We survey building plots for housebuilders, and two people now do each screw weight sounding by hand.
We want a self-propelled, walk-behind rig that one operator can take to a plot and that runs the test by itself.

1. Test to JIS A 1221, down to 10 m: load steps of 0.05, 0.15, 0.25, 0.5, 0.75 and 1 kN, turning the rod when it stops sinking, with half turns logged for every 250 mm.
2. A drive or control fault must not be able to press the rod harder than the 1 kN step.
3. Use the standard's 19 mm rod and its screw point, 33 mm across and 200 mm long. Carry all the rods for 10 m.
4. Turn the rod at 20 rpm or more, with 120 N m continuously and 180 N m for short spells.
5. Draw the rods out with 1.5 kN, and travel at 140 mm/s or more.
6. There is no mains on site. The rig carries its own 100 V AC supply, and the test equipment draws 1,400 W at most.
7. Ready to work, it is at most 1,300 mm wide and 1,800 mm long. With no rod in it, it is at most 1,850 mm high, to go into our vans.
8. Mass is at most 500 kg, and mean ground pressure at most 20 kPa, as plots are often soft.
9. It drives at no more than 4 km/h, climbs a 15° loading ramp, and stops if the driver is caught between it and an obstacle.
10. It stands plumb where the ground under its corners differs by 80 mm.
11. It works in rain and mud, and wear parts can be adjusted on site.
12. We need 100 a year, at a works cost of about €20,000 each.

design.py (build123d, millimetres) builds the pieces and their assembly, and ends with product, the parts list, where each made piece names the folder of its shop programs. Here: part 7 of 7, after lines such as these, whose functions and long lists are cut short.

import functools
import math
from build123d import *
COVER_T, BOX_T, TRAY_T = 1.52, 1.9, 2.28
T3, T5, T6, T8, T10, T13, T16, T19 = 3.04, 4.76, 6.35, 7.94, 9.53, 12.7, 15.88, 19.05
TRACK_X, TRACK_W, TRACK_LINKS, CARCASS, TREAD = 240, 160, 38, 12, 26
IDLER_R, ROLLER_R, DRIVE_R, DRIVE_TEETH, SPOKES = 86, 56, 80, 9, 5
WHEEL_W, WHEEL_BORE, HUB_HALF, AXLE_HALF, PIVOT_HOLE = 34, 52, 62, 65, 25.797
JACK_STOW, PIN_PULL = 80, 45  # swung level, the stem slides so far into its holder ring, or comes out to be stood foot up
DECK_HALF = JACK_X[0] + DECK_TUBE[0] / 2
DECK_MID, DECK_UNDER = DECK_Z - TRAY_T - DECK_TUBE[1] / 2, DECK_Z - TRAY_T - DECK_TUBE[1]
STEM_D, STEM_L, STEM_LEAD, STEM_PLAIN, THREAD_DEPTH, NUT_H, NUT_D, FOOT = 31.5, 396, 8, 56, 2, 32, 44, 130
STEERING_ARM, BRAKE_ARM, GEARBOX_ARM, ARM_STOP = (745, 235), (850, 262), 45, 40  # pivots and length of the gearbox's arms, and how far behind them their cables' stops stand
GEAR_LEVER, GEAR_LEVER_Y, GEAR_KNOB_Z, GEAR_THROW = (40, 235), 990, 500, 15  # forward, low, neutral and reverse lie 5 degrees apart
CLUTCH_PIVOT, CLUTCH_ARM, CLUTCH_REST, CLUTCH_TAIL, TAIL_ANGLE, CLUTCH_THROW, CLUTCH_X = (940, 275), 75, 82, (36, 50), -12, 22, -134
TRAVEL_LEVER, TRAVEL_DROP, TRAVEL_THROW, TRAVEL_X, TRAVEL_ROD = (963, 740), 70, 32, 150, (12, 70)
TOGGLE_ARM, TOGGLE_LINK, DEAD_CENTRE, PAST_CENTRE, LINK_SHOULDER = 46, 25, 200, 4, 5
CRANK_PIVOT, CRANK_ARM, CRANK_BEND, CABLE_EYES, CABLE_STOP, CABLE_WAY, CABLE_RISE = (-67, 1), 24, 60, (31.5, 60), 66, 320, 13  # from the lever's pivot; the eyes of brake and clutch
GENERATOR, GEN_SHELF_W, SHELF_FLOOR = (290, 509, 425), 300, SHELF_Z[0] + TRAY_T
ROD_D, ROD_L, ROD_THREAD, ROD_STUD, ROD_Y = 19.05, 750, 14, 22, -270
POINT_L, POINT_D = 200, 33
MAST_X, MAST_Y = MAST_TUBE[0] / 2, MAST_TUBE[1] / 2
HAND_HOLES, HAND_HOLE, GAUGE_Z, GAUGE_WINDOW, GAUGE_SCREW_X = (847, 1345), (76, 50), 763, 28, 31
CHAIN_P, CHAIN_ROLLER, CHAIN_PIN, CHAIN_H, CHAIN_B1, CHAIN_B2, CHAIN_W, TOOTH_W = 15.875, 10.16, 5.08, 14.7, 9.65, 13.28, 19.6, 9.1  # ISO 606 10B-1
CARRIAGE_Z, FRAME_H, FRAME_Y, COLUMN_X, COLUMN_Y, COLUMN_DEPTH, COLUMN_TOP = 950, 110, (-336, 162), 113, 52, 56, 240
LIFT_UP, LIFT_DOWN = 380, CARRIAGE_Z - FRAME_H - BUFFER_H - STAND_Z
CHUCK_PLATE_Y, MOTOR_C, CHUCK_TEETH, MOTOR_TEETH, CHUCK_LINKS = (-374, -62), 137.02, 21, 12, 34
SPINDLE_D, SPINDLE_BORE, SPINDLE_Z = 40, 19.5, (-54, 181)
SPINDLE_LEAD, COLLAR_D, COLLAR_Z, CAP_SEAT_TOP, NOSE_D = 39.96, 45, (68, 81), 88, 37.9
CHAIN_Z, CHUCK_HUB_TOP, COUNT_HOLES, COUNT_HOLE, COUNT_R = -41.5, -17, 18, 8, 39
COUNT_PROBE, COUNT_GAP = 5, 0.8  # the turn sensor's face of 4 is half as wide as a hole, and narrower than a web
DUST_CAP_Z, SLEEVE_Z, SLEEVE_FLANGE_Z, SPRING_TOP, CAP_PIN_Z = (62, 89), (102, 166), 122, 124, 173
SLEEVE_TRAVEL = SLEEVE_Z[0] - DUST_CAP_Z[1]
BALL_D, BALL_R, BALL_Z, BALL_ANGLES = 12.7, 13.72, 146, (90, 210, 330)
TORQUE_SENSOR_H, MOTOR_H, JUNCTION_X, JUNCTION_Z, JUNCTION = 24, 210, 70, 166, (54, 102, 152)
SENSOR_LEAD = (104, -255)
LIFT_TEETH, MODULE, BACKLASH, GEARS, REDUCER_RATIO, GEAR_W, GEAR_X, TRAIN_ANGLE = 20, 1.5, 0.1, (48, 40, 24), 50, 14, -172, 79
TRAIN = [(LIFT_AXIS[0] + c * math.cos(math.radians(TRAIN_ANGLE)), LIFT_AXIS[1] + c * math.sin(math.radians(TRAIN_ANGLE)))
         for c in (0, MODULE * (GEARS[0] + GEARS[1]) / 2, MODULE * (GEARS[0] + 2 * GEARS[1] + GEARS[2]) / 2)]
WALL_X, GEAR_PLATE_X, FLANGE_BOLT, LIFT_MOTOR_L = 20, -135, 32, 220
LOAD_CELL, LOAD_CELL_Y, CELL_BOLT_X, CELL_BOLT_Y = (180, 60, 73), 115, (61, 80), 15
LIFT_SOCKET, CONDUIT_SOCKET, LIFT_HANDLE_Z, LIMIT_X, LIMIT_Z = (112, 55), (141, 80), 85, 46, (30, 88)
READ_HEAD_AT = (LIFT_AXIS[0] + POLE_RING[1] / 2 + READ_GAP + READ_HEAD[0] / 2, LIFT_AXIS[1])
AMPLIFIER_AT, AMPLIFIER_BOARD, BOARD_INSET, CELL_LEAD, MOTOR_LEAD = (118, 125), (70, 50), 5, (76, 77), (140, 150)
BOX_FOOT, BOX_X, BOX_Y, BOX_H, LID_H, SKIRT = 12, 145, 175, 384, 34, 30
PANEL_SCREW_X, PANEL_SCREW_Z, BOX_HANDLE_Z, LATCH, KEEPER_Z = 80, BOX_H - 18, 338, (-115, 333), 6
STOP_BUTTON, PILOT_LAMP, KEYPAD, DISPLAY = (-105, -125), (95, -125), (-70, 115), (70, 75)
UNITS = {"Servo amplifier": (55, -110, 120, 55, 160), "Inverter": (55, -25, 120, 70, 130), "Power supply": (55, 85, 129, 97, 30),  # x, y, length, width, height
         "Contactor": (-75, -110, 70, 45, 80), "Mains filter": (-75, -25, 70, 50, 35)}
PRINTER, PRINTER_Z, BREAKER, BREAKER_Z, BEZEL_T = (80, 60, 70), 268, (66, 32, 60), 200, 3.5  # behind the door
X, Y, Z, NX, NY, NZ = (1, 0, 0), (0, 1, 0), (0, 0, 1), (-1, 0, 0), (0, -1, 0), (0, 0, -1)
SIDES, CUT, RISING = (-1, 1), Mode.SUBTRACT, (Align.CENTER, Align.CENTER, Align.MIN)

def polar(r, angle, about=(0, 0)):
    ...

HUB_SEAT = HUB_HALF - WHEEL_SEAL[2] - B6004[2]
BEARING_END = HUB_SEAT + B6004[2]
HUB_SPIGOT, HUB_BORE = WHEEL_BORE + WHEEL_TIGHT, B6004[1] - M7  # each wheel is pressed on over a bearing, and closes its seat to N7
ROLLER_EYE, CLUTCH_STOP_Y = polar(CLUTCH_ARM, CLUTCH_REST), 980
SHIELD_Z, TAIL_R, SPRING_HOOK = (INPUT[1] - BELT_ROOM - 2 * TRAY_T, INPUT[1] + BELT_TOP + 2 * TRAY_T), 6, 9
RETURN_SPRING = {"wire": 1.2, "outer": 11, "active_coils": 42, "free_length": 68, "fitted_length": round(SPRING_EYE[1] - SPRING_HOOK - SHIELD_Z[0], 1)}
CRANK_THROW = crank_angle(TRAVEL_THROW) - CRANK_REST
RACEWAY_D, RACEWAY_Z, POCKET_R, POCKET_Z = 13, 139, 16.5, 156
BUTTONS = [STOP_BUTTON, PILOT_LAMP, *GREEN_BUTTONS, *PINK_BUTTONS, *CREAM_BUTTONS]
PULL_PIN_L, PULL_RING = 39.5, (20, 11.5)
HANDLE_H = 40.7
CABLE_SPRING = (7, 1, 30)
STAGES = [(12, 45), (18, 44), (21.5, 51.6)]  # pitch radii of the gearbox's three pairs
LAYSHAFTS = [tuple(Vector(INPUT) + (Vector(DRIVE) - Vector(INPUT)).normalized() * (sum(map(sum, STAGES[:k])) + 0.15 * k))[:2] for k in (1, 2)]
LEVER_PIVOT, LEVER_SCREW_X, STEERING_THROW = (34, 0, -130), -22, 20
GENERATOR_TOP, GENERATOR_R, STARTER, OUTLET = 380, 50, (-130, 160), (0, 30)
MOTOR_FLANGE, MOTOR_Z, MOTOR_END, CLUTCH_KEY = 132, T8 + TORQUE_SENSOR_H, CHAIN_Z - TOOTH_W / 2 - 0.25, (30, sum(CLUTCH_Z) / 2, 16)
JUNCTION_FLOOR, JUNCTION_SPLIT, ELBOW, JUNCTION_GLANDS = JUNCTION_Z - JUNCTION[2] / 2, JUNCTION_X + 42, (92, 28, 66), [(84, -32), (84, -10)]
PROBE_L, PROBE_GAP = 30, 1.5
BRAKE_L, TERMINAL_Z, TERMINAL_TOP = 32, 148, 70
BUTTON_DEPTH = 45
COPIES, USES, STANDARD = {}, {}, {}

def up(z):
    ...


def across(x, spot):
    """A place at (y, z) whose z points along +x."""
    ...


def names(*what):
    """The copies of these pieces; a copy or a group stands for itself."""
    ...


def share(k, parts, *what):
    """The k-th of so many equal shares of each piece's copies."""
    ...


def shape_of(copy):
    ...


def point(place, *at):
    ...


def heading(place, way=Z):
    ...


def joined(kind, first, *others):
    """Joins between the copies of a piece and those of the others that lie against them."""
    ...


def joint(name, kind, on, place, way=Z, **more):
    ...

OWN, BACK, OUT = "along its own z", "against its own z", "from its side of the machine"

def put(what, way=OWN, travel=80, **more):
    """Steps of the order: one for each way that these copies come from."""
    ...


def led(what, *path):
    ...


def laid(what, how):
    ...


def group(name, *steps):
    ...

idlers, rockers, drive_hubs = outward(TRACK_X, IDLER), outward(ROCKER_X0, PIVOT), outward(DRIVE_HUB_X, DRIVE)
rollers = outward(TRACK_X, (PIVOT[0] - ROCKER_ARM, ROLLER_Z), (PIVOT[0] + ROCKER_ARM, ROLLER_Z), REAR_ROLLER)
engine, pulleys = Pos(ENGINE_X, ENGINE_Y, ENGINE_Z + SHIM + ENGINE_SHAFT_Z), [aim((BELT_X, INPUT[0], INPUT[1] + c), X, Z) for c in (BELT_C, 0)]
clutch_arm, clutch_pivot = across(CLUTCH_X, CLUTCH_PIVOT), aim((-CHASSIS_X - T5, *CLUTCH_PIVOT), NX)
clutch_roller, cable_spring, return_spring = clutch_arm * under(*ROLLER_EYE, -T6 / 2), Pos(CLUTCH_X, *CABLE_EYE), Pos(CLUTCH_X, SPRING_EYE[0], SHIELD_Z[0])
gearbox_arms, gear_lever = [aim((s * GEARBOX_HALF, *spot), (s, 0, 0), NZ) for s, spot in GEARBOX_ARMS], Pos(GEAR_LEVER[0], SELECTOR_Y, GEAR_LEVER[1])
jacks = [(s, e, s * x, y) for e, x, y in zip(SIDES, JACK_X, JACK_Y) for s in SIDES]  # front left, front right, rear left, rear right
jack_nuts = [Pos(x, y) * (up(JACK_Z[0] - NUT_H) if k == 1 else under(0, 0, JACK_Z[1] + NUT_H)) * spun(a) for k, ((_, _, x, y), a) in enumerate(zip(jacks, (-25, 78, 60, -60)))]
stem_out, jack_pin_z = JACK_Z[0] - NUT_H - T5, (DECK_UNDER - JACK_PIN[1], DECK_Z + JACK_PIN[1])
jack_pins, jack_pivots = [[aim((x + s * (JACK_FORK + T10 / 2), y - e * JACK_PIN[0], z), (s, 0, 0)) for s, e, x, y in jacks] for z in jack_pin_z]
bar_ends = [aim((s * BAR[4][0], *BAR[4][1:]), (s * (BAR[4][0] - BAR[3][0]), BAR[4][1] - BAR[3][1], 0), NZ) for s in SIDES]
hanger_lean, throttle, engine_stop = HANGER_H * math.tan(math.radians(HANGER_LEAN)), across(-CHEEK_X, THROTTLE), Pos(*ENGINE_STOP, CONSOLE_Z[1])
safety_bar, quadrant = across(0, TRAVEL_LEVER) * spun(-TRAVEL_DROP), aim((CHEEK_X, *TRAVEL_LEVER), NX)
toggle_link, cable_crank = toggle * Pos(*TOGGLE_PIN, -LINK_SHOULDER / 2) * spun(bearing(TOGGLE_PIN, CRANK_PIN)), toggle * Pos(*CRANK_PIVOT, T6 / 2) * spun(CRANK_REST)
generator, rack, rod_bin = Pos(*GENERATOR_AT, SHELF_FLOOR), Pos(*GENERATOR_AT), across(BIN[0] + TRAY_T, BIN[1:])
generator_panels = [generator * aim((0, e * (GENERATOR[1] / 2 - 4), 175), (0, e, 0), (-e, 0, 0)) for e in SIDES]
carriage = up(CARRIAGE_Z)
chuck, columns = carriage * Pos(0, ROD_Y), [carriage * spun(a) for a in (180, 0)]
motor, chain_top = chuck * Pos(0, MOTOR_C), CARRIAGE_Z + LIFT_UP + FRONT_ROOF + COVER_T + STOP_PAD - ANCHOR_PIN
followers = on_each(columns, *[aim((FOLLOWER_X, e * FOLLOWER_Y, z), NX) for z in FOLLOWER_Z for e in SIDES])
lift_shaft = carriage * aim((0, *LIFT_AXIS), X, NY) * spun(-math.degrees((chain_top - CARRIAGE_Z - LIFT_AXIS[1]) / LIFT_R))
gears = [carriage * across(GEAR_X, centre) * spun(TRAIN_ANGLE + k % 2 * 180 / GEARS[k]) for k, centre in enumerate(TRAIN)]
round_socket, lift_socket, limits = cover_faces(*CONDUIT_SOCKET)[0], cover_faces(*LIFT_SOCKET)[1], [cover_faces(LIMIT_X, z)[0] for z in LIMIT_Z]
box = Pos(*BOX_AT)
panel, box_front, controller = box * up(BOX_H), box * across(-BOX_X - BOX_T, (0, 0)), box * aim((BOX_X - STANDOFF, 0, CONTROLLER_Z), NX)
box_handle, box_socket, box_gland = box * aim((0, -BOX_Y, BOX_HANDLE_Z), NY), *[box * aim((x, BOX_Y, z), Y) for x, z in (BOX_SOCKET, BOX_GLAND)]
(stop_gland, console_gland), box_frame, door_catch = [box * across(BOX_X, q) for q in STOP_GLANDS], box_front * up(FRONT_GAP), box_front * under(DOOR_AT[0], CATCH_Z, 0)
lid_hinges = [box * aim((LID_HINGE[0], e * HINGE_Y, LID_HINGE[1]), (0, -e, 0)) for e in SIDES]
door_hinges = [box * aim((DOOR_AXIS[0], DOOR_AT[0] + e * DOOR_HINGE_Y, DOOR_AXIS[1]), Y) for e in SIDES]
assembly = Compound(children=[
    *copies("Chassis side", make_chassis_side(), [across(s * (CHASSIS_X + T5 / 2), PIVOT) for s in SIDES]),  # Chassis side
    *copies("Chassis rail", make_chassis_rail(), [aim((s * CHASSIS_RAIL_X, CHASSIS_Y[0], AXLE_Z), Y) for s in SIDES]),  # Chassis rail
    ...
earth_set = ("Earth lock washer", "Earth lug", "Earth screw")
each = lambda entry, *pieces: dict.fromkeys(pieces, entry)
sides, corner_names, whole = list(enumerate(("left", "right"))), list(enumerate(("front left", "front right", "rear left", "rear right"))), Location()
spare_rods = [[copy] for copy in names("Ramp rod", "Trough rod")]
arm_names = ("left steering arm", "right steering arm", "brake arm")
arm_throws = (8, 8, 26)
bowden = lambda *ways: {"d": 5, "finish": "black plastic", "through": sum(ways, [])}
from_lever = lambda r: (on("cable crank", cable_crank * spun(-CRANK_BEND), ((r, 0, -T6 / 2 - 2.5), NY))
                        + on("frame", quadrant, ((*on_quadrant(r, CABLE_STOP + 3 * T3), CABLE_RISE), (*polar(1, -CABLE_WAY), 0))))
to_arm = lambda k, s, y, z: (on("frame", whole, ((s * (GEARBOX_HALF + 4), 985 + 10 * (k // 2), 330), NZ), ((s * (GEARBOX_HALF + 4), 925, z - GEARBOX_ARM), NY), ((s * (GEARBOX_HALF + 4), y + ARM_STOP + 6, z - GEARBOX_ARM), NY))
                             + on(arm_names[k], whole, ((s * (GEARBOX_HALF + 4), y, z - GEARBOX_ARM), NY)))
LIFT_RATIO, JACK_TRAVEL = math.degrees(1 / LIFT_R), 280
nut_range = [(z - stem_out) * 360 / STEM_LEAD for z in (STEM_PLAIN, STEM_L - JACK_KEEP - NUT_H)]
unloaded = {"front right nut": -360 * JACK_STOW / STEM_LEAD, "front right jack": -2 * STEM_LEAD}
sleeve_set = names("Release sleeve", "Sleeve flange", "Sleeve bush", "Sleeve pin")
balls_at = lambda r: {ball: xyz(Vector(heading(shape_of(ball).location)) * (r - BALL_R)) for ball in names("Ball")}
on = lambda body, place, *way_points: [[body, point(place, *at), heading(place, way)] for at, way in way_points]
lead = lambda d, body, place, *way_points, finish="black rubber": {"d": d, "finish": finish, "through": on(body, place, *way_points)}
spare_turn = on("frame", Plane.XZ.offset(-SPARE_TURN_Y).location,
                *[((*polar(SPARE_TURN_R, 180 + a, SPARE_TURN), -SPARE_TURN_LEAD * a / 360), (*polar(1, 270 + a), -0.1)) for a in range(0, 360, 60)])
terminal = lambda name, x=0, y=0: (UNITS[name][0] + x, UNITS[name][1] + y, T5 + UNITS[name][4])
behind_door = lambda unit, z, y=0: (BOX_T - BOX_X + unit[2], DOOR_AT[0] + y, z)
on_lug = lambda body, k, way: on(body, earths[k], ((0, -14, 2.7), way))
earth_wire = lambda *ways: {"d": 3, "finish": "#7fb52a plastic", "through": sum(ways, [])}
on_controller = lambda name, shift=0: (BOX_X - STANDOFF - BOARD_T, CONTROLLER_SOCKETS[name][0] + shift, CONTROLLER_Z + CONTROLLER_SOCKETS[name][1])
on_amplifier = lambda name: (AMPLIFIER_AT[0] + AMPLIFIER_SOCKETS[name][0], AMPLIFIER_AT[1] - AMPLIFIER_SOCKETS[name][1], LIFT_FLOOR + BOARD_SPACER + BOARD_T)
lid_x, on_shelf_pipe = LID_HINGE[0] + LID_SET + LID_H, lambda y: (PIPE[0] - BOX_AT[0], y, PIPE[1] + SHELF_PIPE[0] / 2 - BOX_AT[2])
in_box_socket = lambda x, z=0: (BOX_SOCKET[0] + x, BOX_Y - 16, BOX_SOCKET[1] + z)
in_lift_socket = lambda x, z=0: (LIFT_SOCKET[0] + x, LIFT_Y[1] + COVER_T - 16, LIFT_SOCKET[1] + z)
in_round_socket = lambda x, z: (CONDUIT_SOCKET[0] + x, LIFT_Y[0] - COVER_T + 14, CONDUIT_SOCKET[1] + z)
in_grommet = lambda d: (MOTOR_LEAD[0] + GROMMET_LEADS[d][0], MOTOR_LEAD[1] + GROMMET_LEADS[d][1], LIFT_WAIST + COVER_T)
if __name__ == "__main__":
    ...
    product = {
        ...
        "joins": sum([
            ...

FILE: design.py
            joined("weld", "Rear beam", "Deck lug", "Deck sleeve"), joined("weld", "Deck cross tube", "Deck sleeve"), joined("weld", "Holder ring", "Holder nut"),
            joined("weld", "Deck lip", "Deck beam", "Deck lug"), joined("weld", "Notch tube", "Nose tube", "Deck beam"), joined("weld", "Corner pad", "Holder post", "Jack lug", "Pipe bracket"),
            joined("weld", "Holder post", "Holder ring"), joined("weld", "Deck rail cap", "Jack rest"), joined("weld", "Jack tube", "Jack ear"), joined("weld", "Jack stem", "Jack foot"), joined("weld", "Jack nut", "Nut handle"),
            joined("press", "Jack stem", "Jack stop pin"), joined("press", "Release sleeve", "Sleeve pin"), joined("press", "Load cell", "Cell dowel"),
            joined("weld", "Handlebar", "Handlebar foot", "Console cheek"), joined("weld", "Console cheek", "Console bar"), joined("weld", "Hanger post", "Console", "Hanger bar"),
            joined("weld", "Hanger bar", "Hanger tab"), joined("weld", "Hanger post", "Hanger brace"), joined("weld", "Console cheek", "Travel quadrant"),
            joined("weld", "Clutch arm", "Clutch hub"), joined("linked", "Clutch arm", "Cable spring"), joined("press", "Handlebar", "Grip"), joined("clamp", "Handlebar", "Lever bracket"),
            joined("weld", "Engine guard", "Guard rib"), joined("rests", "Engine guard", "Guard blanket"),
            joined("weld", "Shelf arm", "Box shelf", "Generator shelf"), joined("weld", "Shelf pipe", "Pipe plug"), joined("weld", "Rack post", "Post insert", "Rack frame"),
            joined("weld", "Generator shelf", "Rack spigot", "Strap hook"), joined("weld", "Box shelf", "Strap hook"),
            joined("rests", "Generator shelf", "Generator"), joined("tie", "Generator strap", "Generator shelf", "Generator"),  # the strap hooks over the shelf's rim
            joined("weld", "Bin side", "Bin trough", "Bin back", "Bin front", "Bin ramp", "Bin pocket", "Bin foot"), joined("weld", "Bin trough", "Bin hook"), joined("clamp", "Bin side", "Throat trim", "Top trim"),

            joined("clamp", "Bin front", "Lip trim-1"), joined("clamp", "Bin trough", "Lip trim-2"), joined("rests", "Deck plate", "Jack pad", "Hammer head"), joined("rests", "Leg clamp", "Ring pin"),
            joined("weld", "Stand leg", "Stand base", "Stand tie"), joined("weld", "Mast", "Mast foot", "Mast cap", "Mast handle", "Mast rail", "Rail end", "Chain anchor", "Limit dog"),
            joined("weld", "Nose tube", "Nose sleeve"), joined("weld", "Stand leg", "Leg sleeve"), joined("weld", "Stand tie", "Tie sleeve"),
            joined("linked", "Chain anchor", "Rack chain"), joined("weld", "Guide column", "Guide cap", "Follower block"),
            joined("weld", "Frame side", "Guide column", "Frame front", "Frame rear", "Frame shelf", "Frame ledge", "Overload lug"), joined("weld", "Weight handle", "Side weight", "Front weight"),
            joined("weld", "Frame rear", "Frame shelf"), joined("weld", "Front block", "Front weight"), joined("weld", "Guard hoop", "Guard arm", "Guard bar", "Guard foot"), joined("weld", "Guard arm", "Guard foot"),
            joined("press", "Chuck housing", "Spindle bearing outer", "Shaft seal", "Collar seal"), joined("press", "Spindle", "Spindle bearing inner", "Dust cap"), joined("press", "Release sleeve", "Sleeve flange", "Sleeve bush"),
            joined("press", "Upper bearing plate", "Bracket bearing outer-1"), joined("press", "Lower bearing plate", "Bracket bearing outer-2"), joined("press", "Chuck motor shaft", "Bracket bearing inner"),
            joined("press", "Motor sprocket", "Chuck clutch outer"), joined("press", "Lift sprocket", "Lift clutch outer", "Encoder hub"), joined("press", "Lift shaft", "Lift bearing inner"),
            joined("press", "Lift bearing outer", "Left bearing wall", "Right bearing wall"), joined("press", "Gear stud", "Gear plate"),
            joined("press", "Idler gear", "Stud bearing outer"), *[joined("press", wall, "Wall dowel") for wall in ("Gear plate", "Left bearing wall", "Right bearing wall")],
            joined("glue", "Lift front", "Stop pad", "Lap gasket"), joined("snap", "Lift cover", "Grommet"),
            # Plugs hold by their sprung contacts, and the three multi-pole ones by a latch or coupling ring
            joined("press", "Generator panel", "Mains plug"), joined("press", "Round socket", "Round plug"), joined("press", "Lift socket", "Lift plug"), joined("press", "Box socket", "Box plug"),
            joined("press", "Box wall", "Standoff"),  # self-clinching: the sheet flows into a groove under the head
            joined("weld", "Box wall", "Box floor", "Box flange", *share(1, 2, "Box nut")), joined("weld", "Box flange", "Box rail", "Printer plate", *share(0, 2, "Box nut")),
            joined("glue", "Box wall", "Lid bumper"), joined("glue", "Box panel", "Keypad", "Panel gasket", "Display pane"), joined("glue", "Box front", "Front gasket", "Door gasket"),
            joined("weld", "Hinge post", "Box panel", "Hinge pin"), joined("weld", "Box lid", "Hinge barrel", "Latch keeper"), joined("rests", "Box shelf", "Box foot"),
        ], []),
        "joints": [
            joint("lift", "slide", "frame", carriage, range=[-LIFT_DOWN, LIFT_UP]),
            joint("chuck", "hinge", "lift", chuck, NZ),
            joint("sleeve", "slide", "chuck", chuck * up(SLEEVE_FLANGE_Z), NZ, range=[0, SLEEVE_TRAVEL]),
            *[joint(f"ball {k + 1}", "slide", "chuck", ball.location, range=[0, POCKET_R - BALL_R], after={"sleeve": SLEEVE_TRAVEL}) for k, ball in enumerate(COPIES["Ball"])],
            *[joint(f"spare rod {k + 1}", "slide", "frame", shape_of(pieces[0]).location, range=[0, 600], loose=True) for k, pieces in enumerate(spare_rods)],
            # The balls hold the rod within the 40 of its grooves and turn it; only with the sleeve down does the soil hold it
            joint("rod", "slide", "chuck", chuck, NZ, range=[POINT_L - CARRIAGE_Z - SPINDLE_Z[0], ROD_L + 300], after={"sleeve": SLEEVE_TRAVEL}, comes_out=True, holds_by="load"),
            joint("chuck motor", "hinge", "lift", motor, NZ),
            joint("lift sprocket", "hinge", "lift", lift_shaft),
            *[joint(name, "hinge", "lift", place) for name, place in zip(("input gear", "idler gear", "lift rotor"), gears)],
            *[joint(f"follower {k + 1}", "hinge", "lift", place) for k, place in enumerate(followers)],
            *[joint(f"{side} track", "hinge", "frame", Pos(drive_hubs[k].position), X) for k, side in sides],
            *[joint(f"{side} idler", "hinge", "frame", Pos(idlers[k].position), X) for k, side in sides],
            *[joint(f"{side} rocker", "hinge", "frame", Pos(rockers[k].position), X, range=[-5, 5], holds_by="load") for k, side in sides],  # the track bends with them
            *[joint(f"roller {k + 1}", "hinge", "frame" if k % 3 == 2 else f"{sides[k // 3][1]} rocker", Pos(place.position), X) for k, place in enumerate(rollers)],
            joint("engine shaft", "hinge", "frame", pulleys[0]), joint("gearbox input", "hinge", "frame", pulleys[1]),
            joint("first layshaft", "hinge", "frame", across(0, LAYSHAFTS[0])), joint("second layshaft", "hinge", "frame", across(0, LAYSHAFTS[1])),
            *[joint(f"{side} steering lever", "hinge", "frame", bar_ends[k] * Pos(LEVER_PIVOT), NY, range=[0, STEERING_THROW], holds_by="hand") for k, side in sides],
            joint("travel lever", "hinge", "frame", safety_bar, range=[0, TRAVEL_THROW]),
            joint("toggle link", "hinge", "travel lever", toggle_link), joint("cable crank", "hinge", "frame", cable_crank),
            joint("clutch arm", "hinge", "frame", clutch_arm, range=[0, CLUTCH_THROW]), joint("clutch roller", "hinge", "clutch arm", clutch_roller),
            *[joint(arm, "hinge", "frame", Pos(place.position), X, range=[0, throw]) for arm, place, throw in zip(arm_names, gearbox_arms, arm_throws)],
            joint("gear lever", "hinge", "frame", gear_lever, NY, range=[0, GEAR_THROW], holds_by=["Gearbox-1", "Gear lever-1"]),
            joint("throttle", "hinge", "frame", throttle, NZ, range=[0, 45], holds_by=["Throttle quadrant-1", "Throttle lever-1"]),
            joint("engine stop", "slide", "frame", engine_stop, NZ, range=[0, 5], holds_by=["Stop button-2", "Stop head-2"]),
            joint("rack", "slide", "frame", rack * up(SHELF_FLOOR), range=[0, 500], comes_out=True),  # it lifts off its spigots, to refuel the generator or take it out
            *[joint(f"{corner} pin", "slide", "frame", jack_pins[k], range=[0, PIN_PULL], comes_out=True) for k, corner in corner_names],
            *[joint(f"{corner} tube", "hinge", "frame", Pos(jack_pivots[k].position), (jacks[k][1], 0, 0), range=[0, 90], holds_by="hand",
                    after={f"{corner} pin": PIN_PULL, **(unloaded if k == 1 else {})}) for k, corner in corner_names],
            # A jack that stands foot up only sticks in its tube, and is lifted out before the tube is swung
            *[joint(f"{corner} jack", "slide", f"{corner} tube", jack_nuts[k], NZ, range=[0, JACK_TRAVEL], comes_out=True, loose=True) for k, corner in corner_names if k != 1],
            *[joint(f"{corner} nut", "screw", f"{corner} jack", jack_nuts[k], pitch=STEM_LEAD, range=nut_range, after={f"{corner} jack": JACK_TRAVEL}) for k, corner in corner_names if k != 1],
            # This jack's foot is on the ground: with the tube upright, its nut lifts the rig beyond 0
            joint("front right jack", "slide", "front right tube", jack_nuts[1], NZ, range=[STEM_PLAIN - stem_out, JACK_TRAVEL], comes_out=True, holds_by="load",
                  after={"front right nut": nut_range[0], "front right pin": PIN_PULL, "front right tube": 90}),
            joint("front right nut", "screw", "front right jack", jack_nuts[1], pitch=STEM_LEAD, range=[nut_range[0], 0]),
            joint("lid", "hinge", "frame", lid_hinges[1], range=[0, 270], after={"lift": LIFT_UP}, holds_by="hand"),
            joint("door", "hinge", "frame", door_hinges[0], NZ, range=[0, 150], after={"door catch": 90}, holds_by=["Door hinge-1", "Door leaf-1"]),
            joint("door catch", "hinge", "frame", door_catch, range=[0, 90], holds_by=["Catch post-1", "Door catch-1"]),
            joint("stop", "slide", "frame", panel * Pos(*STOP_BUTTON), NZ, range=[0, 5], holds_by=["Stop button-1", "Stop head-1"]),
        ],
        "stops": [
            {"joint": "lift", "at": -LIFT_DOWN, "between": ["Buffer-1", "Stand base-1"]}, {"joint": "lift", "at": LIFT_UP, "between": ["Stop pad-1", "Chain anchor-2"]},
            {"joint": "sleeve", "at": 0, "between": ["Release sleeve-1", "Spindle cap-1"]}, {"joint": "sleeve", "at": SLEEVE_TRAVEL, "between": ["Release sleeve-1", "Dust cap-1"]},
            {"joint": "lid", "at": 0, "between": ["Box lid-1", "Lid bumper-1"]}, {"joint": "lid", "at": 270, "between": ["Box lid-1", "Box panel-1"]},
            {"joint": "door", "at": 0, "between": ["Printer door-1", "Box front-1"]},
            *[{"joint": f"{corner} tube", "at": 0, "between": share(k, 4, "Jack tube", "Jack rest")} for k, corner in corner_names],
            *[{"joint": f"{corner} nut", "at": nut_range[1], "between": share(k, 4, "Jack nut", "Jack stop pin")} for k, corner in corner_names if k != 1],
            *[{"joint": "travel lever", "at": end, "between": ["Quadrant screw-1", "Travel quadrant-1"]} for end in (0, TRAVEL_THROW)],
        ],
        "loops": [{"between": ["toggle link", "cable crank"], "at": point(toggle_link, TOGGLE_LINK, 0, 0), "axis": list(X)}],
        "couples": [
            {"follows": "lift sprocket", "drive": "lift", "ratio": LIFT_RATIO, "between": ["Lift sprocket-1", "Rack chain-1"]},
            {"follows": "input gear", "drive": "lift sprocket", "ratio": REDUCER_RATIO, "between": ["Reducer input-1", "Reducer output-1"], "unit": True},
            {"follows": "idler gear", "drive": "input gear", "ratio": -GEARS[0] / GEARS[1], "between": ["Idler gear-1", "Input gear-1"]},
            {"follows": "lift rotor", "drive": "idler gear", "ratio": -GEARS[1] / GEARS[2], "between": ["Motor pinion-1", "Idler gear-1"]},
            {"follows": "chuck motor", "drive": "chuck", "ratio": CHUCK_TEETH / MOTOR_TEETH, "between": ["Motor sprocket-1", "Chuck sprocket-1"], "belt": "Chuck chain-1"},
            *[{"follows": f"follower {k + 1}", "drive": "lift", "between": [f"Follower roller-{k + 1}", f"Mast rail-{k // 4 + 1}"], "friction": True} for k in range(8)],
            # Lifted, the travel lever frees the brake and then tightens the belts; the pulleys are drawn always turning together
            {"follows": "clutch arm", "drive": "cable crank", "ratio": CLUTCH_THROW / CRANK_THROW, "cable": True},
            {"follows": "brake arm", "drive": "cable crank", "ratio": arm_throws[2] / CRANK_THROW, "cable": True},
            # Each steering lever declutches its own track; both clutches are drawn engaged
            *[{"follows": arm_names[k], "drive": f"{side} steering lever", "ratio": arm_throws[k] / STEERING_THROW, "cable": True} for k, side in sides],
            {"follows": "second layshaft", "drive": "left track", "ratio": -STAGES[2][1] / STAGES[2][0], "between": ["Second layshaft-1", "Gearbox output-1"], "unit": True},
            {"follows": "right track", "drive": "second layshaft", "ratio": -STAGES[2][0] / STAGES[2][1], "between": ["Gearbox output-2", "Second layshaft-1"], "unit": True},
            {"follows": "first layshaft", "drive": "second layshaft", "ratio": -STAGES[1][1] / STAGES[1][0], "between": ["First layshaft-1", "Second layshaft-1"], "unit": True},
            {"follows": "gearbox input", "drive": "first layshaft", "ratio": -STAGES[0][1] / STAGES[0][0], "between": ["Gearbox input-1", "First layshaft-1"], "unit": True},
            {"follows": "engine shaft", "drive": "gearbox input", "between": ["Engine pulley-1", "Gearbox pulley-1"], "belt": "V belt-1"},
            *[{"follows": f"{side} idler", "drive": f"{side} track", "between": [f"Idler wheel-{2 * k + 1}", f"Track sprocket-{k + 1}"], "belt": f"Track-{k + 1}"} for k, side in sides],
            *[{"follows": f"roller {k + 1}", "drive": f"{sides[k // 3][1]} track", "between": [f"Roller wheel-{2 * k + 1}", f"Track sprocket-{k // 3 + 1}"], "belt": f"Track-{k // 3 + 1}"} for k in range(6)],
        ],
        "followers": [{"joint": f"ball {k + 1}", "between": [f"Ball-{k + 1}", "Release sleeve-1"], "toward": 1} for k in range(3)],
        "springs": [{"copy": "Sleeve spring-1", "from": ["chuck", point(chuck, 0, 0, DUST_CAP_Z[1])], "to": ["sleeve", point(chuck, 0, 0, SPRING_TOP)]},
                    {"copy": "Return spring-1", "from": ["frame", point(return_spring)], "to": ["clutch arm", point(return_spring, 0, 0, RETURN_SPRING["fitted_length"])]}],
        "drives": [
            # 1.91 N m x 2 x 50 x 0.85 on a sprocket of radius 50.5 give 3200 N, to which the amplifier is limited: 162 N m, against 276 of the two clutches and 170 of the reducer. 160 mm/s at 3020 rpm
            {"joint": "lift", "by": ["Lift motor-1", "Lift rotor-1"], "rated": 2730, "peak": 3200, "speed": 160, "brake": True},
            # 2.23 N m x 40 x 21 / 12 x 0.9, and 150 % for a minute. The inverter is limited to that, and the controller stops the chuck when the torque sensor reads it
            {"joint": "chuck", "by": ["Chuck motor-1", "Chuck motor shaft-1"], "rated": 140, "peak": 210, "speed": 150},
            # 10.3 N m x 125 / 90 x 22 x 0.82, shared by both tracks; 3.3 km/h at 3100 rpm
            {"joint": "left track", "by": ["Engine-1", "Engine shaft-1"], "rated": 220, "peak": 256, "speed": 610, "brake": True},
        ],
        "tolerances": {
            **each({"features": [{"at": [d / 2, 0, s * (HUB_SEAT + BEARING_END) / 2], "size": size} for d, size in ((HUB_SPIGOT, "js6"), (HUB_BORE, "H7")) for s in SIDES]}, "Idler hub", "Roller hub"),
            **each({"features": [{"at": [WHEEL_BORE / 2, 0, 0], "size": "JS6"}]}, "Idler wheel", "Roller wheel"),
        },
        "tools": [{"on": "Spindle-1", "at": point(chuck, 0, 0, BALL_Z), "payload_kg": 153}],  # the pull of 1.5 kN that draws the rods
        # Supply: 100 V AC 16 A from the generator, by the mains cord to the leakage breaker and the filter; from there to the 24 V 4.5 A power supply and,
        # through the contactor, to the servo amplifier and the inverter. The controller board makes 5 V and 3.3 V from 24 V; the amplifier board makes 5 V for the bridges,
        # and sends it and the amplifiers' zero back on screened cores of their own, so that load and torque are read as ratios. Both boards are varnished.
        # Lift motor and its encoder: servo amplifier, main cable. Lift brake, 24 V 0.4 A: controller's brake output, main cable.
        # Chuck motor: inverter, main cable, conduit. Load cell and torque sensor: amplifier board, main cable, controller's analogue inputs.
        # Depth encoder, limit switches and turn sensor: amplifier board's terminals, main cable, controller's 24 V inputs.
        # Earth: from the cord's third core to a screw in the box's floor, by the main cable to a screw in the lift's base, and by the conduit to the chuck motor.
        # The stop circuit has two channels, RUN and SAFE. Each runs from 24 V through an NC contact of the console's button (controller's console stop socket, 7 mm cable),
        # then through one of the box's button (stop socket). RUN feeds the contactor's coil and holds the brake's return closed; SAFE feeds the brake.
        # Either button cuts chuck and lift and lets the brake close; no short outside the box bridges the box's button, and the controller sees the channels disagree.
        # The third contact of each button earths the engine's ignition. The tracks are braked whenever the travel lever is down.
        "cables": [
            # The main cable lies in a free loop behind the carriage's way, which pays out as the carriage climbs; its points on the frame are not fastenings
            {"d": 20, "finish": "black rubber", "through": on("lift", lift_socket, ((0, 0, 68), Z))
             + on("frame", whole, ((185, 560, 900), (0.2, 1, -0.3)), ((195, 780, 830), (-0.5, 0.4, -0.4)), ((0, 720, 730), (-0.8, -0.7, -0.2)), ((-150, 360, 730), (-0.3, -1, -0.2)))
             + spare_turn + on("frame", whole, ((-280, 295, 502), (-1, -0.15, -0.4))) + on("frame", box_socket, ((58, 0, 27), NX))},
            {"d": 18, "finish": "black rubber", "through": on("lift", motor, ((*polar(30, 35, ELBOW[:2]), ELBOW[2]), (*polar(1, 35), 0))) + on("lift", round_socket, ((0, 0, 44), NZ))},
            {"d": 8, "finish": "black rubber", "through": on("frame", generator_panels[0] * Pos(*OUTLET), ((-36, 0, 15), NX), ((-135, -40, 20), NY))
             + on("frame", box_gland, ((-30, 0, 55), X), ((0, 0, 25), NZ), ((0, 0, -10), NZ)) + on("frame", box, ((-40, 10, 190), NY), (behind_door(BREAKER, BREAKER_Z, 20), NX))},
            lead(6, "frame", box, (behind_door(BREAKER, BREAKER_Z, -20), X), ((-50, -70, 160), NZ), (terminal("Mains filter", -20), NZ)),
            *[lead(6, "frame", box, (terminal(a, *u), Z), (terminal(b, *v), NZ)) for a, u, b, v in (
                ("Mains filter", (0, 0), "Contactor", (-20, 0)), ("Mains filter", (20, 0), "Power supply", (-40, 0)),
                ("Contactor", (0, 0), "Servo amplifier", (-40, 0)), ("Contactor", (20, 0), "Inverter", (-40, 0)))],
            earth_wire(on("frame", box_gland, ((0, 0, -8), NZ)), on("frame", box, ((-70, 95, 60), NZ)), on_lug("frame", 0, Y)),
            earth_wire(on_lug("frame", 0, NY), on("frame", box, ((-40, 95, 60), Z), (in_box_socket(-24, -10), Y))),
            earth_wire(on("lift", carriage, (in_lift_socket(-14, -8), NY)), on_lug("lift", 1, Y)),
            earth_wire(on_lug("lift", 1, NY), on("lift", carriage, ((150, 150, 45), NY), (in_round_socket(5, -5), NY))),
            *[lead(8, "frame", box, (terminal(name, x), Z), ((UNITS[name][0] + x, 40, 200), Y), (in_box_socket(u), Y)) for name, x, u in (("Servo amplifier", 0, -18), ("Inverter", 20, 0))],
            lead(6, "frame", box, (on_controller("main"), NX), (in_box_socket(18), Y)),
            *[lead(4, "frame", box, (terminal(name, x, y), Z), (on_controller(socket), X)) for name, x, y, socket in (
                ("Power supply", -10, 0, "supply"), ("Servo amplifier", 40, 0, "servo"), ("Inverter", 40, 0, "inverter"), ("Contactor", 10, 10, "contactor"))],
            *[lead(3, "frame", box, ((x, y, BOX_H - BUTTON_DEPTH), NZ), ((x + 18, y, BOX_H - BUTTON_DEPTH - 18), X), (on_controller(*socket), X))
              for (x, y), socket in zip(BUTTONS, [("stop",), ("lamp",), *[("buttons", 1.8 * k - 6.3) for k in range(8)]])],
            *[lead(3, "frame", box, (start, way), (on_controller(socket), X), finish="grey plastic") for start, way, socket in (
                ((*DISPLAY, BOX_H - BOX_T - 16), NZ, "display"), ((*KEYPAD, BOX_H - 10), NZ, "keypad"), (behind_door(PRINTER, PRINTER_Z), X, "printer"))],
            lead(7, "lift", carriage, (in_lift_socket(20, 6), NY), (in_grommet(7), Z), ((100, 182, 122), NX), ((0, 188, 120), NX), ((GEAR_PLATE_X + TERMINAL_Z - 54, TRAIN[2][0] + 58, TRAIN[2][1] - 18), Z)),
            lead(4, "lift", carriage, (in_lift_socket(10, 8), NY), (in_grommet(4), Z), ((128, TRAIN[2][0] + 8, TRAIN[2][1] - 24), Z)),
            lead(7, "lift", carriage, (in_lift_socket(20, -6), NY), (in_round_socket(3, 3), NY)),
            lead(5, "lift", carriage, (in_lift_socket(0), NY), (on_amplifier("main"), NZ)),
            lead(4, "lift", carriage, (in_round_socket(-4, -4), Y), (on_amplifier("chuck"), NZ)),
            lead(4, "lift", carriage, ((CELL_LEAD[0], LOAD_CELL_Y - LOAD_CELL[1] / 2, -40), NY), ((*CELL_LEAD, 0), Z), ((*CELL_LEAD, 22), Z), (on_amplifier("load cell"), NZ)),
            lead(4, "lift", carriage, ((WALL_X, *READ_HEAD_AT), X), ((WALL_X + T19 + 4, *READ_HEAD_AT), X), (on_amplifier("encoder"), NZ)),
            *[lead(3, "lift", carriage, ((LIMIT_X, MAST_Y + T6 + PROBE_GAP + PROBE_L, z), Y), (on_amplifier("limits"), NZ)) for z in LIMIT_Z],
            {"d": 3.5, "finish": "black rubber", "through": on("lift", chuck, ((COUNT_R, 0, CHAIN_Z - TOOTH_W / 2 - COUNT_GAP - PROBE_L), NZ))
             + on("lift", carriage, ((*SENSOR_LEAD, -30), Z), ((*SENSOR_LEAD, 12), Z), ((92, -200, 56), Y)) + on("lift", motor, ((*JUNCTION_GLANDS[0], JUNCTION_FLOOR - 14), Z), ((*JUNCTION_GLANDS[0], JUNCTION_Z - 12), Z))},
            lead(3.5, "lift", motor, ((MOTOR_FLANGE / 2, JUNCTION_GLANDS[1][1], MOTOR_Z - 6), X), ((*JUNCTION_GLANDS[1], JUNCTION_FLOOR - 14), Z), ((*JUNCTION_GLANDS[1], JUNCTION_Z - 12), Z)),
            lead(14, "frame", box, ((25, -BOX_Y - HANDLE_H - 7, BOX_HANDLE_Z), (1, 0.1, -0.55)), ((lid_x - 8, -BOX_Y - 11, 250), (1, 0.3, -0.55)),
                 ((lid_x + 12, 8 - BOX_Y, 228), (0.3, 0.9, -1)), (on_shelf_pipe(-7), (0.3, 0.8, -1))),
            lead(14, "frame", box, (on_shelf_pipe(7), (-0.25, 0.65, 1)), ((lid_x + 12, BOX_Y - 8, 280), (-0.25, 0.65, 1)), ((lid_x - 20, BOX_Y + 6, 302), (-1, 0, 0.3))),
            # Bowden cables of the steering clutches, the brake, the belt clutch and the throttle; each has a screw adjuster at its stop
            *[bowden(on(f"{side} steering lever", bar_ends[k], ((LEVER_PIVOT[0] + 18, 0, LEVER_PIVOT[2] - 9), NZ)),
                     on("frame", whole, ((SIDES[k] * 228, 920, 640), NZ), ((SIDES[k] * 130, 975, 535), (-SIDES[k], 0.3, -0.8))), to_arm(k, SIDES[k], *STEERING_ARM)) for k, side in sides],
            bowden(from_lever(CABLE_EYES[0]), on("frame", whole, ((180, 930, 520), (-0.4, 0.5, -1))), to_arm(2, 1, *BRAKE_ARM)),
            bowden(from_lever(CABLE_EYES[1]), on("frame", whole, ((165, 930, 580), (-0.4, 1, -0.2)), ((0, 1015, 575), NX), ((CLUTCH_X, CLUTCH_STOP_Y, SHIELD_Z[1] + 20), NZ), ((CLUTCH_X, CLUTCH_STOP_Y, SHIELD_Z[1]), NZ)),
                   on("clutch arm", cable_spring, ((0, 0, 4 * CABLE_SPRING[0] + CABLE_SPRING[2] - 4), NZ))),
            bowden(on("frame", throttle, ((-20, -14, 5), (-1, -1, 0))), on("frame", whole, ((-150, 790, 680), (1, -0.5, 0)), ((90, 750, 675), (1, 0, -0.3))), on("frame", engine, ((240, -115, 150), NZ), ((195, -115, 115), NX))),
            # Four cores take both channels of the stop circuit through the console's button
            {"d": 7, "finish": "black rubber", "through": on("frame", box, (on_controller("console stop"), NX), ((85, 70, 150), (0, 1, -1)))
             + on("frame", console_gland, ((0, 0, -8), Z), ((0, 0, 25), Z)) + on("frame", whole, ((-240, 310, 442), (0.2, 1, -0.4)), ((-225, 558, 395), (0, 1, 0.2)), ((-222, 683, 497), (0.1, 1, 1.2)), ((-185, 823, 657), (0.3, 1, 1)))
             + on("frame", engine_stop, ((0, -7, -BUTTON_DEPTH), Z))},
            # The engine's stop leads
            {"d": 5, "finish": "black rubber", "through": on("frame", engine_stop, ((3, 0, -BUTTON_DEPTH), NZ)) + on("frame", whole, ((0, 810, 690), X), ((135, 840, 600), NZ)) + on("frame", engine, ((205, 0, 90), NX))},
            {"d": 6, "finish": "black rubber", "through": on("frame", box, ((STOP_BUTTON[0], STOP_BUTTON[1] + 6, BOX_H - BUTTON_DEPTH), NZ), ((-20, -100, 320), (1, 1, -0.5)), ((40, 140, 150), NZ))
             + on("frame", stop_gland, ((0, 0, -8), Z), ((0, 0, 25), Z)) + on("frame", whole, ((-240, 310, 430), (0.2, 1, -0.4)), ((-225, 560, 385), (0, 1, 0.2)), ((-222, 690, 490), (0.1, 1, 1.2)), ((-185, 830, 650), (0.3, 1, 1)))
             + on("frame", engine_stop, ((-3, 0, -BUTTON_DEPTH), Z))},
            # The pull pins' lanyards
            *[{"d": 1.5, "finish": "stainless steel", "through": on(f"{corner} pin", jack_pins[k], ((0, 0, sum(PULL_RING)), Z))
               + on("frame", whole, ((s * (DECK_HALF + 30), y - e * 70, DECK_UNDER - 70), (-s, -e, 0)), ((x, y - e * 80, DECK_UNDER), Z))} for (k, corner), (s, e, x, y) in zip(corner_names, jacks)],
        ],
        "order": sum([
            # Chassis and transmission
            put("Rocker shaft", Z), put("Chassis rail", OUT, 260), put("Tension bar", NY), put("Chassis side", OUT, 220), put("Outrigger", X, 660),
            put(["Roller arm-2", "Roller arm-3"], OUT, 170), put(["Roller arm-1", "Roller arm-4"], OUT), put("Spacer nut"), put("Engine plate", Z), put("Engine nut"), put("Bumper", Y),
            put(["Gearbox", "Gearbox output", "Gearbox input", "First layshaft", "Second layshaft", "Gearbox arm", "Gear lever"], NZ, 480), put(names("Gearbox shim")[::2], Z), put(names("Gearbox shim")[1::2], NZ, 260), put("Gearbox bolt"),
            put("Engine shim", Z, 30), put(["Engine", "Engine covers", "Fuel tank", "Engine shaft"], Z, 220), put("Engine bolt", Z, 31), led("Gear gate", (-25, 0, 0), (0, 200, 0)), led(share(1, 2, "Guard bolt"), (0, 0, 150), (0, 200, 0)),
            put("Belt shield", NX), put(["Engine key", "Gearbox key"], Z, 10), put(["Engine pulley", "Gearbox pulley"], NX), put("Pulley screw"), laid("V belt", "wound"), put("Cover spacer"),
            group("clutch arm", put("Clutch arm"), put("Clutch hub"), put(["Roller stud", "Clutch roller"]), laid("Cable spring", "opened")),
            put("@clutch arm", NX), put("Clutch pivot"), put("Deck nut-5", travel=20), put("Return spring", NX), put("Belt cover", NX), put("Belt cover screw"),
            # Running gear
            put("Sprocket key", travel=20),
            *[group(f"{side} sprocket", put(f"Sprocket hub-{k + 1}"), put(f"Track sprocket-{k + 1}")) + put(f"@{side} sprocket", (SIDES[k], 0, 0), 130) for k, side in sides],
            put("Sprocket washer"), put("Sprocket bolt"),
            *[group(f"roller {k + 1}", put(f"Roller hub-{k + 1}"), put(share(k, 6, "Roller wheel")), put(f"Roller axle-{k + 1}", travel=140),
                    put(share(k, 6, "Roller bearing inner", "Roller bearing outer")), put(share(k, 8, "Wheel seal"), BACK), put(share(k, 7, "Axle spacer"))) for k in range(6)],
            put(["@roller 3"], NZ, 120), put(["@roller 6"], NZ, 120), put(share(2, 6, "Axle shim") + share(5, 6, "Axle shim"), NZ), put(share(2, 6, "Axle bolt") + share(5, 6, "Axle bolt"), travel=30),

            *[group(f"{side} rocker", put(f"Rocker tube-{k + 1}"), put(f"Rocker plate-{2 * k + 1}", NX), put(f"Rocker plate-{2 * k + 2}", X), put(share(k, 2, "Rocker bush"), BACK),
                    *[put(f"@roller {n + 1}", NZ, 120) + put(share(n, 6, "Axle shim"), NZ) + put(share(n, 6, "Axle bolt")) for n in (3 * k, 3 * k + 1)]) + put(f"@{side} rocker", (SIDES[k], 0, 0), 220) for k, side in sides],
            put("Rocker washer"), put("Rocker bolt"), put("Tension rod"), put("Tension nut", NY, 110),
            group("idler beam", put("Idler beam"), put("Idler slide"), put("Idler stub")), put("@idler beam", NY, 300), put("Tension lock nut"),
            *[group(f"{side} idler", put(f"Idler hub-{k + 1}"), put(share(k, 2, "Idler wheel")), put(share(2 * k, 4, "Idler bearing inner", "Idler bearing outer")), put(f"Idler spacer-{k + 1}", travel=130),
                    put(share(2 * k + 1, 4, "Idler bearing inner", "Idler bearing outer")), put(share(6 + k, 8, "Wheel seal"), BACK)) + put(f"@{side} idler", (SIDES[k], 0, 0), 160) for k, side in sides],
            put(share(6, 7, "Axle spacer")), put("Idler washer"), put("Idler bolt"), laid("Track", "wound"),
            # Deck and handlebar
            group("deck", put("Deck plate"), put("Deck rail", NZ), put(["Deck cross tube", "Deck beam", "Rear beam", "Nose tube"], NZ), put(["Notch tube", "Deck rail cap"], NZ), put("Deck lip", NZ),
                  put(["Deck lug", "Weld nut", "Tie hook", "Nose sleeve", "Deck sleeve"], NZ),
                  put("Corner pad"), put("Jack rest"), put("Lifting eye", OUT), put(["Deck hoop", "Holder post", "Pipe end bracket", "Pipe bracket"], Z), put("Holder ring", Z), put("Holder nut"),
                  put(names("Jack lug")[::2], NZ), put(names("Jack lug")[1::2], Z)),
            put("@deck", Z, 460), put("Deck shim", NZ, 40),
            *[led(f"Deck bolt-{k + 1}", (-70 * SIDES[k // 2], 0, 0), ((0, -300, 0), (0, 0, -260))[k % 2]) for k in range(4)], put(names("Deck nut")[:4], travel=20), put("Wing screw"),
            group("handlebar", put("Handlebar foot"), put("Handlebar"), put("Console cheek-1", X), put("Console cheek-2", NX), put("Console bar", NZ), put(["Lever bracket", "Steering lever"], travel=160),
                  put(share(0, 2, "Lever screw")), put("Grip", travel=130), put(["Throttle quadrant", "Throttle lever"], NZ), put(share(1, 2, "Lever screw")),
                  put("Travel quadrant"), put("Safety bar", (0, 1, -1)), put("Bar shim", Y, 30), put("Travel lever"), put("Cable crank", NX, 30), put("Bar pivot"), put(names("Handlebar nut")[4:]),
                  put("Toggle link", NX, 30), put("Quadrant screw")),
            put("@handlebar", Z, 400), put("Handlebar bolt"), *[led(share(k, 3, "Handlebar nut"), (0, 0, -20), (-30 * s, 0, 0), (0, 0, -260)) for k, s in enumerate(SIDES)],
            group("console", put("Console"), put("Hanger post", Z), put("Hanger brace", Y), put("Hanger bar", Z), put("Hanger tab", OUT),
                  put(share(1, 2, "Stop button", "Stop head")), put(names("Button nut")[-1])), put("@console", Z, 120), put("Console screw"),
            group("engine guard", put("Engine guard"), put("Guard rib", NZ)), put("@engine guard", Z, 400), put(share(0, 2, "Guard bolt")), put("Guard blanket", (0, -1, 1), 200),
            # Shelves and bin
            group("box shelf", put("Box shelf"), put("Shelf arm-1", NY), put("Shelf arm-2", Y), put(share(0, 2, "Strap hook"), NZ)), put("@box shelf", Z, 150),
            group("generator shelf", put("Generator shelf"), put("Shelf arm-3", NY), put("Shelf arm-4", Y), put("Rack spigot"), put(share(1, 2, "Strap hook"), NZ)), put("@generator shelf", Z, 150),
            group("pipe", put("Shelf pipe"), put("Pipe plug", NY)), put("@pipe", Y, 1200), put("Pipe bolt"), put("Shelf lock bolt", travel=17),
            group("bin", put("Bin foot"), put("Bin side-1", Z), *[put(name, X, 110) for name in ("Bin trough", "Bin back", "Bin front", "Bin ramp", "Bin pocket", "Bin hook", "Bin side-2")]),
            put("@bin", Z, 200), put("Bin bolt"), *[put(trim, heading(shape_of(trim).location, Y), 20) for trim in names("Lip trim", "Throat trim", "Top trim")],
            # Mast and carriage frame
            group("frame", put("Frame side-1"), put("Guide column-1", X), put(["Frame shelf", "Frame ledge-1", "Frame ledge-2"], X), put("Frame side-2", X), put(["Guide column-2", "Frame ledge-3", "Frame ledge-4"], NX, 40),
                  put("Frame ledge-5", NX), put("Frame ledge-6", X), put("Frame front", NY), put("Frame rear", Y), put("Overload lug", Z, 40), put(share(0, 2, "Follower block"), X, 60), put(share(1, 2, "Follower block"), NX, 60), put("Guide cap"),
                  put("Guide pad"), put(["Follower stud", "Follower roller"], travel=50), put("Follower lock screw"), put("Follower nut"), put("Buffer")),
            group("stand", put("Stand base"), put("Stand leg", OUT), put("Stand tie", Z), put(["Leg sleeve", "Tie sleeve"]), put("Rod guide", NZ), put("Guide bolt")),
            group("machine", put("Mast"), put("Mast foot", NZ), put("Mast handle", X, 300), put("Mast cap"), put("Mast rail", OUT), put("Rail end", OUT), put(["Chain anchor", "Limit dog"], Y),
                  laid("Rack chain", "opened"), led("Plumb gauge", (0, 0, HAND_HOLES[0] - GAUGE_Z), (0, -60, 0)), put("Gauge screw"), put("@frame", NZ, 820), put("@stand", NZ), put("Mast bolt")),
            put("@machine", Z, 200), put("Leg clamp"), put("Clamp bolt"), put("Clamp nut", travel=20), put("Ring pin", travel=200), put("Stand knob"),
            # Lift unit
            group("lift sprocket", put("Lift sprocket"), *[put(share(k, 2, "Lift clutch inner", "Lift clutch outer"), NX) for k in (1, 0)], put("Encoder hub")),
            *[group(f"{side} wall", put(f"{side.title()} bearing wall"), put(share(k + 1, 3, "Wall dowel"), NZ)) for k, side in sides],
            group("lift shaft", put("Lift shaft"), put("Lift clutch key"), put("@lift sprocket", X), put("Lift spacer"), put(["Lift bearing inner", "Lift bearing outer"]),
                  put("@left wall", NX), put("@right wall", X), put("Reducer key"), put("Depth encoder", Y), put("Encoder screw")),
            group("gear plate", put("Gear plate"), put(share(0, 3, "Wall dowel"), NZ), put("Gear stud", NX), put(["Reducer", "Reducer output", "Reducer input"], X), put("Reducer screw")),
            group("end plate", put("End plate"), put("Lift handle-2"), put("Plate handle screw")),
            group("idler gear", put("Idler gear"), put(["Stud bearing inner", "Stud bearing outer"], NX)),
            group("lift front", put("Lift front"), put("Stop pad"), put("Lap gasket"), put("Round socket"), put(share(0, 2, "Lift socket screw")), put("Limit switch"), put("Limit switch nut", travel=30)),
            group("lift cover", put("Lift cover"), put("Grommet"), put("Lift socket"), put(share(1, 2, "Lift socket screw"))),
            group("gear cover", put("Gear cover"), put("Lift handle-1"), put("Cover handle screw")),
            group("lift drive", put("@lift shaft", Z), put("@gear plate", NX, 150)),
            group("load cell", put("Load cell"), put(share(0, 2, "Cell dowel"))),
            group("lift unit", put("Lift base"), put("@lift drive", Z), put("@end plate", Z), put("Wall screw"), put("@load cell", NZ), put("Cell screw"),
                  put("Board spacer"), put("Amplifier board"), put("Amplifier screw"), *map(put, share(1, 2, *earth_set)), put("@lift front", NY),
                  led(["Lift motor", "Lift rotor", "Lift brake", "Motor encoder"], (44, 0, 0), (0, 0, 130)), put("Lift motor screw"), put("Gear key", travel=15),
                  put(["Input gear", "Motor pinion"], NX), put("@idler gear", NX), put(["Gear circlip", "Stud circlip"], NX), put("@gear cover", NX), put("Gear cover screw"),
                  put("@lift cover", Y, 130), put("Lift cover screw"), put("Vent hood", X, 100), put("Hood screw")),
            put(share(1, 2, "Clamp block"), Z), put(share(1, 2, "Chuck knob")),
            led("@lift unit", (0, 15, 0), (0, 0, 80), (0, 300, 0)), put(share(1, 2, "Cell dowel")), put("Mesh screw"), put("Mesh nut"), put("Cell bolt"), put("Overload screw", travel=200),
            led("Stop bar", (0, 0, -10), (0, 60, 0)), put("Stop bar screw"),
            # Chuck unit
            group("sleeve", put("Release sleeve"), put("Sleeve flange"), put("Sleeve bush")),
            group("spindle", put("Spindle"), *[put(share(k, 4, "Spindle bearing inner", "Spindle bearing outer"), NZ, 130) for k in (3, 2)], put("Spindle spacer", NZ, 100)),
            group("chuck", put("Chuck housing"), put("@spindle", Z, 150), *[put(share(k, 4, "Spindle bearing inner", "Spindle bearing outer"), NZ, 90) for k in (1, 0)],
                  put("Spindle circlip-3", NZ), put(["Shaft seal", "Collar seal"], BACK, 130), put("Spindle circlip-2", NZ),
                  put("Dust cap", Z, 130), put("Sleeve spring", Z, 110), put("Ball", travel=30), put("@sleeve", Z, 150, aside=balls_at((NOSE_D - BALL_D) / 2)),
                  put("Sleeve pin", travel=20), put("Spindle cap"), put("Cap pin", travel=30), put("Cap ring"), put("Rod-1", NZ, 300, aside={**balls_at(POCKET_R), **dict.fromkeys(sleeve_set, [0, 0, -SLEEVE_TRAVEL])})),
            group("motor sprocket", put("Motor sprocket"), put(["Chuck clutch inner", "Chuck clutch outer"])),
            *[group(f"{end.lower()} bearing", put(f"{end} bearing plate"), put(share(k, 2, "Bracket bearing inner", "Bracket bearing outer"))) for k, end in enumerate(("Upper", "Lower"))],
            group("guard", put("Guard hoop"), put("Guard bar", NY), put("Guard foot", NZ), put("Guard arm", NY)),
            group("chain pan", put("Chain pan"), put("Turn sensor"), put("Turn sensor nut", travel=30)),
            group("chuck unit", put("Chuck plate"), put("Chuck handle"), put("Chuck handle screw"), put("Torque sensor"),
                  put(["Chuck motor", "Chuck motor shaft", "Fan cowl", "Junction box", "Junction lid"], Z, 110), put("Chuck motor screw", travel=30), put("@upper bearing", NZ), put("Sensor screw"),
                  put("@chuck", Z, 800), put("Housing screw"),
                  put(["Spindle key", "Chuck clutch key"], travel=15), put("Chuck sprocket", NZ, 540), put("Spindle circlip-1", NZ, 520), put("@motor sprocket", NZ), put("Motor circlip"),
                  laid("Chuck chain", "opened"), put("Bracket cheek", NZ), put("@lower bearing", NZ), put("Bracket bolt"), put("@chain pan", NZ, 560), put("Pan screw"), put("@guard", Z, 260), put("Guard screw")),
            put("@chuck unit", Z, 1300), *[led(f"Chuck bolt-{k + 1}", (0, 0, 31), (200 * s, 0, 0)) for k, s in enumerate(SIDES)], put(share(0, 2, "Clamp block"), OUT), put(share(0, 2, "Chuck knob")),
            *[group(f"{side} weight", put(f"Side weight-{k + 1}"), put(share(k, 3, "Weight handle"))) + put(f"@{side} weight", (SIDES[k], 0, 0), 40) for k, side in sides], put("Side weight screw", travel=60),
            group("front weight", put("Front block"), put("Front weight"), put(share(2, 3, "Weight handle"))), put("@front weight", NY), put("Front weight screw", travel=100),
            # Control box
            group("box panel", put("Box panel"), put("Hinge post", X), put(["Hinge pin", "Hinge barrel"], Z), put("Box lid", X), put("Latch keeper"), put(share(0, 2, "Stop button", "Stop head")),
                  put(["Pilot lamp", "Green button", "Pink button", "Cream button", "Keypad"]), put(names("Button nut")[:-1]), put("Display", NZ), put("Panel gasket"), put("Display pane"), put("Display screw")),
            group("door", put("Printer door"), put(["Door hinge", "Door leaf"], NX), put("Door screw")),
            group("box front", put("Box front"), put(["Front gasket", "Door gasket"]), put("@door", NX), put("Door hinge screw"), put(["Catch post", "Door catch"]), put(names("Latch screw")[-1])),
            group("control box", put("Box wall"), put("Box floor", NZ), put("Box flange", NX), put("Printer plate", Z, 220), put("Box rail", NX), put("Box nut"), put("Standoff", X), put("Box foot"),
                  *map(put, share(0, 2, *earth_set)), put(list(UNITS), Z, 400), put("Unit screw"),
                  put("Controller board"), put("Controller screw"), put(["Box socket", "Gland", "Box handle", "Latch"]), put(["Box socket screw", "Gland nut", "Box handle screw", *names("Latch screw")[:-1]], travel=20),
                  put(["Printer", "Leakage breaker"], NX), put("Bezel screw"), put("Lid bumper", X), put("@box front", NX), put("Front screw"), put("@box panel", Z, 300), put("Panel screw")),
            put("@control box", Z, 600), put(["Round plug", "Lift plug"], travel=20),
            put(["Generator", "Generator panel"], Z, 520), laid("Generator strap", "tied"),
            led("Mains plug", (0, -20, 0), (-260, 0, 0)), led("Box plug", (0, 20, 0), (180, 0, 0)),
            group("rack", put("Rack post"), put("Post insert", Z), put("Rack frame"), put("Rack tray"), put("Tray screw")), put("@rack", Z, 520),
            # Jacks, rods and tools
            *[group(f"{corner} nut", put(f"Jack nut-{k + 1}"), put(share(k, 4, "Nut handle")))
              + group(f"{corner} jack", put(f"Jack foot-{k + 1}"), put(f"Jack stem-{k + 1}"), put(f"@{corner} nut", heading(jack_nuts[k]), 240, lead=STEM_LEAD, at=point(jack_nuts[k])), put(share(k, 4, "Jack stop pin"), travel=30))
              + group(f"{corner} jack tube", put(f"Jack tube-{k + 1}"), put(share(k, 4, "Jack ear"), (0, -jacks[k][1], 0)), put(f"@{corner} jack", heading(jack_nuts[k], NZ), 220))
              + put(f"@{corner} jack tube", (0, jacks[k][1], 0), 130) for k, corner in corner_names],
            put(["Jack bolt", "Pull pin"]), *[led(f"Jack lock nut-{k + 1}", (-20 * s, 0, 0), (0, 260 * e, 0)) for k, (s, e, _, _) in enumerate(jacks)],
            put("Point rod", NZ), put("Screw point", NZ), put("Rod-2"), *[put(copy, travel=800) for copy in names("Ramp rod", "Trough rod")],
            put("Jack pad", Z), put(["Hammer head", "Hammer shaft", "Hammer grip"]),
        ], []),
        "show": [
            {"move": {"lift": 80, "front right pin": PIN_PULL, **unloaded}, "seconds": 0.5}, {"move": {"front right tube": 90}, "seconds": 0.3},
            {"move": {"front right jack": -JACK_STOW, "travel lever": TRAVEL_THROW}, "seconds": 0.2},
            {"move": {"left track": 240, "roll": round(math.radians(240) * (DRIVE_R + CARCASS / 2))}, "seconds": 1},
            {"move": {"travel lever": 0, **unloaded}, "seconds": 0.2}, {"move": {"front right tube": 0}, "seconds": 0.3},
            {"move": {"lift": 0, "front right pin": 0, "front right nut": 0, "front right jack": 0}, "seconds": 0.5},
            {"move": {"lift": LIFT_UP - ROD_L, "chuck": 720}, "seconds": 1.6, "steady": True},
            {"move": {"sleeve": SLEEVE_TRAVEL}, "seconds": 0.2}, {"move": {"lift": LIFT_UP, "rod": ROD_L}, "seconds": 1}, {"move": {"sleeve": 0}, "seconds": 0.2},
            {"move": {"lift": 100, "chuck": 1260}, "seconds": 1.2, "steady": True},
        ],
        "rolls": {"along": [0, -1, 0], "wheels": [["left track", "Track-1"], ["right track", "Track-2"]]},
        "digs": ["Screw point-1", "Point rod-1", "Rod-1"],
        "carries": [{"on": ["Spindle-1"], "newtons": 1500}],
        "spec": {"grams": 400000, "volts": 100, "watts": 1400},
    }
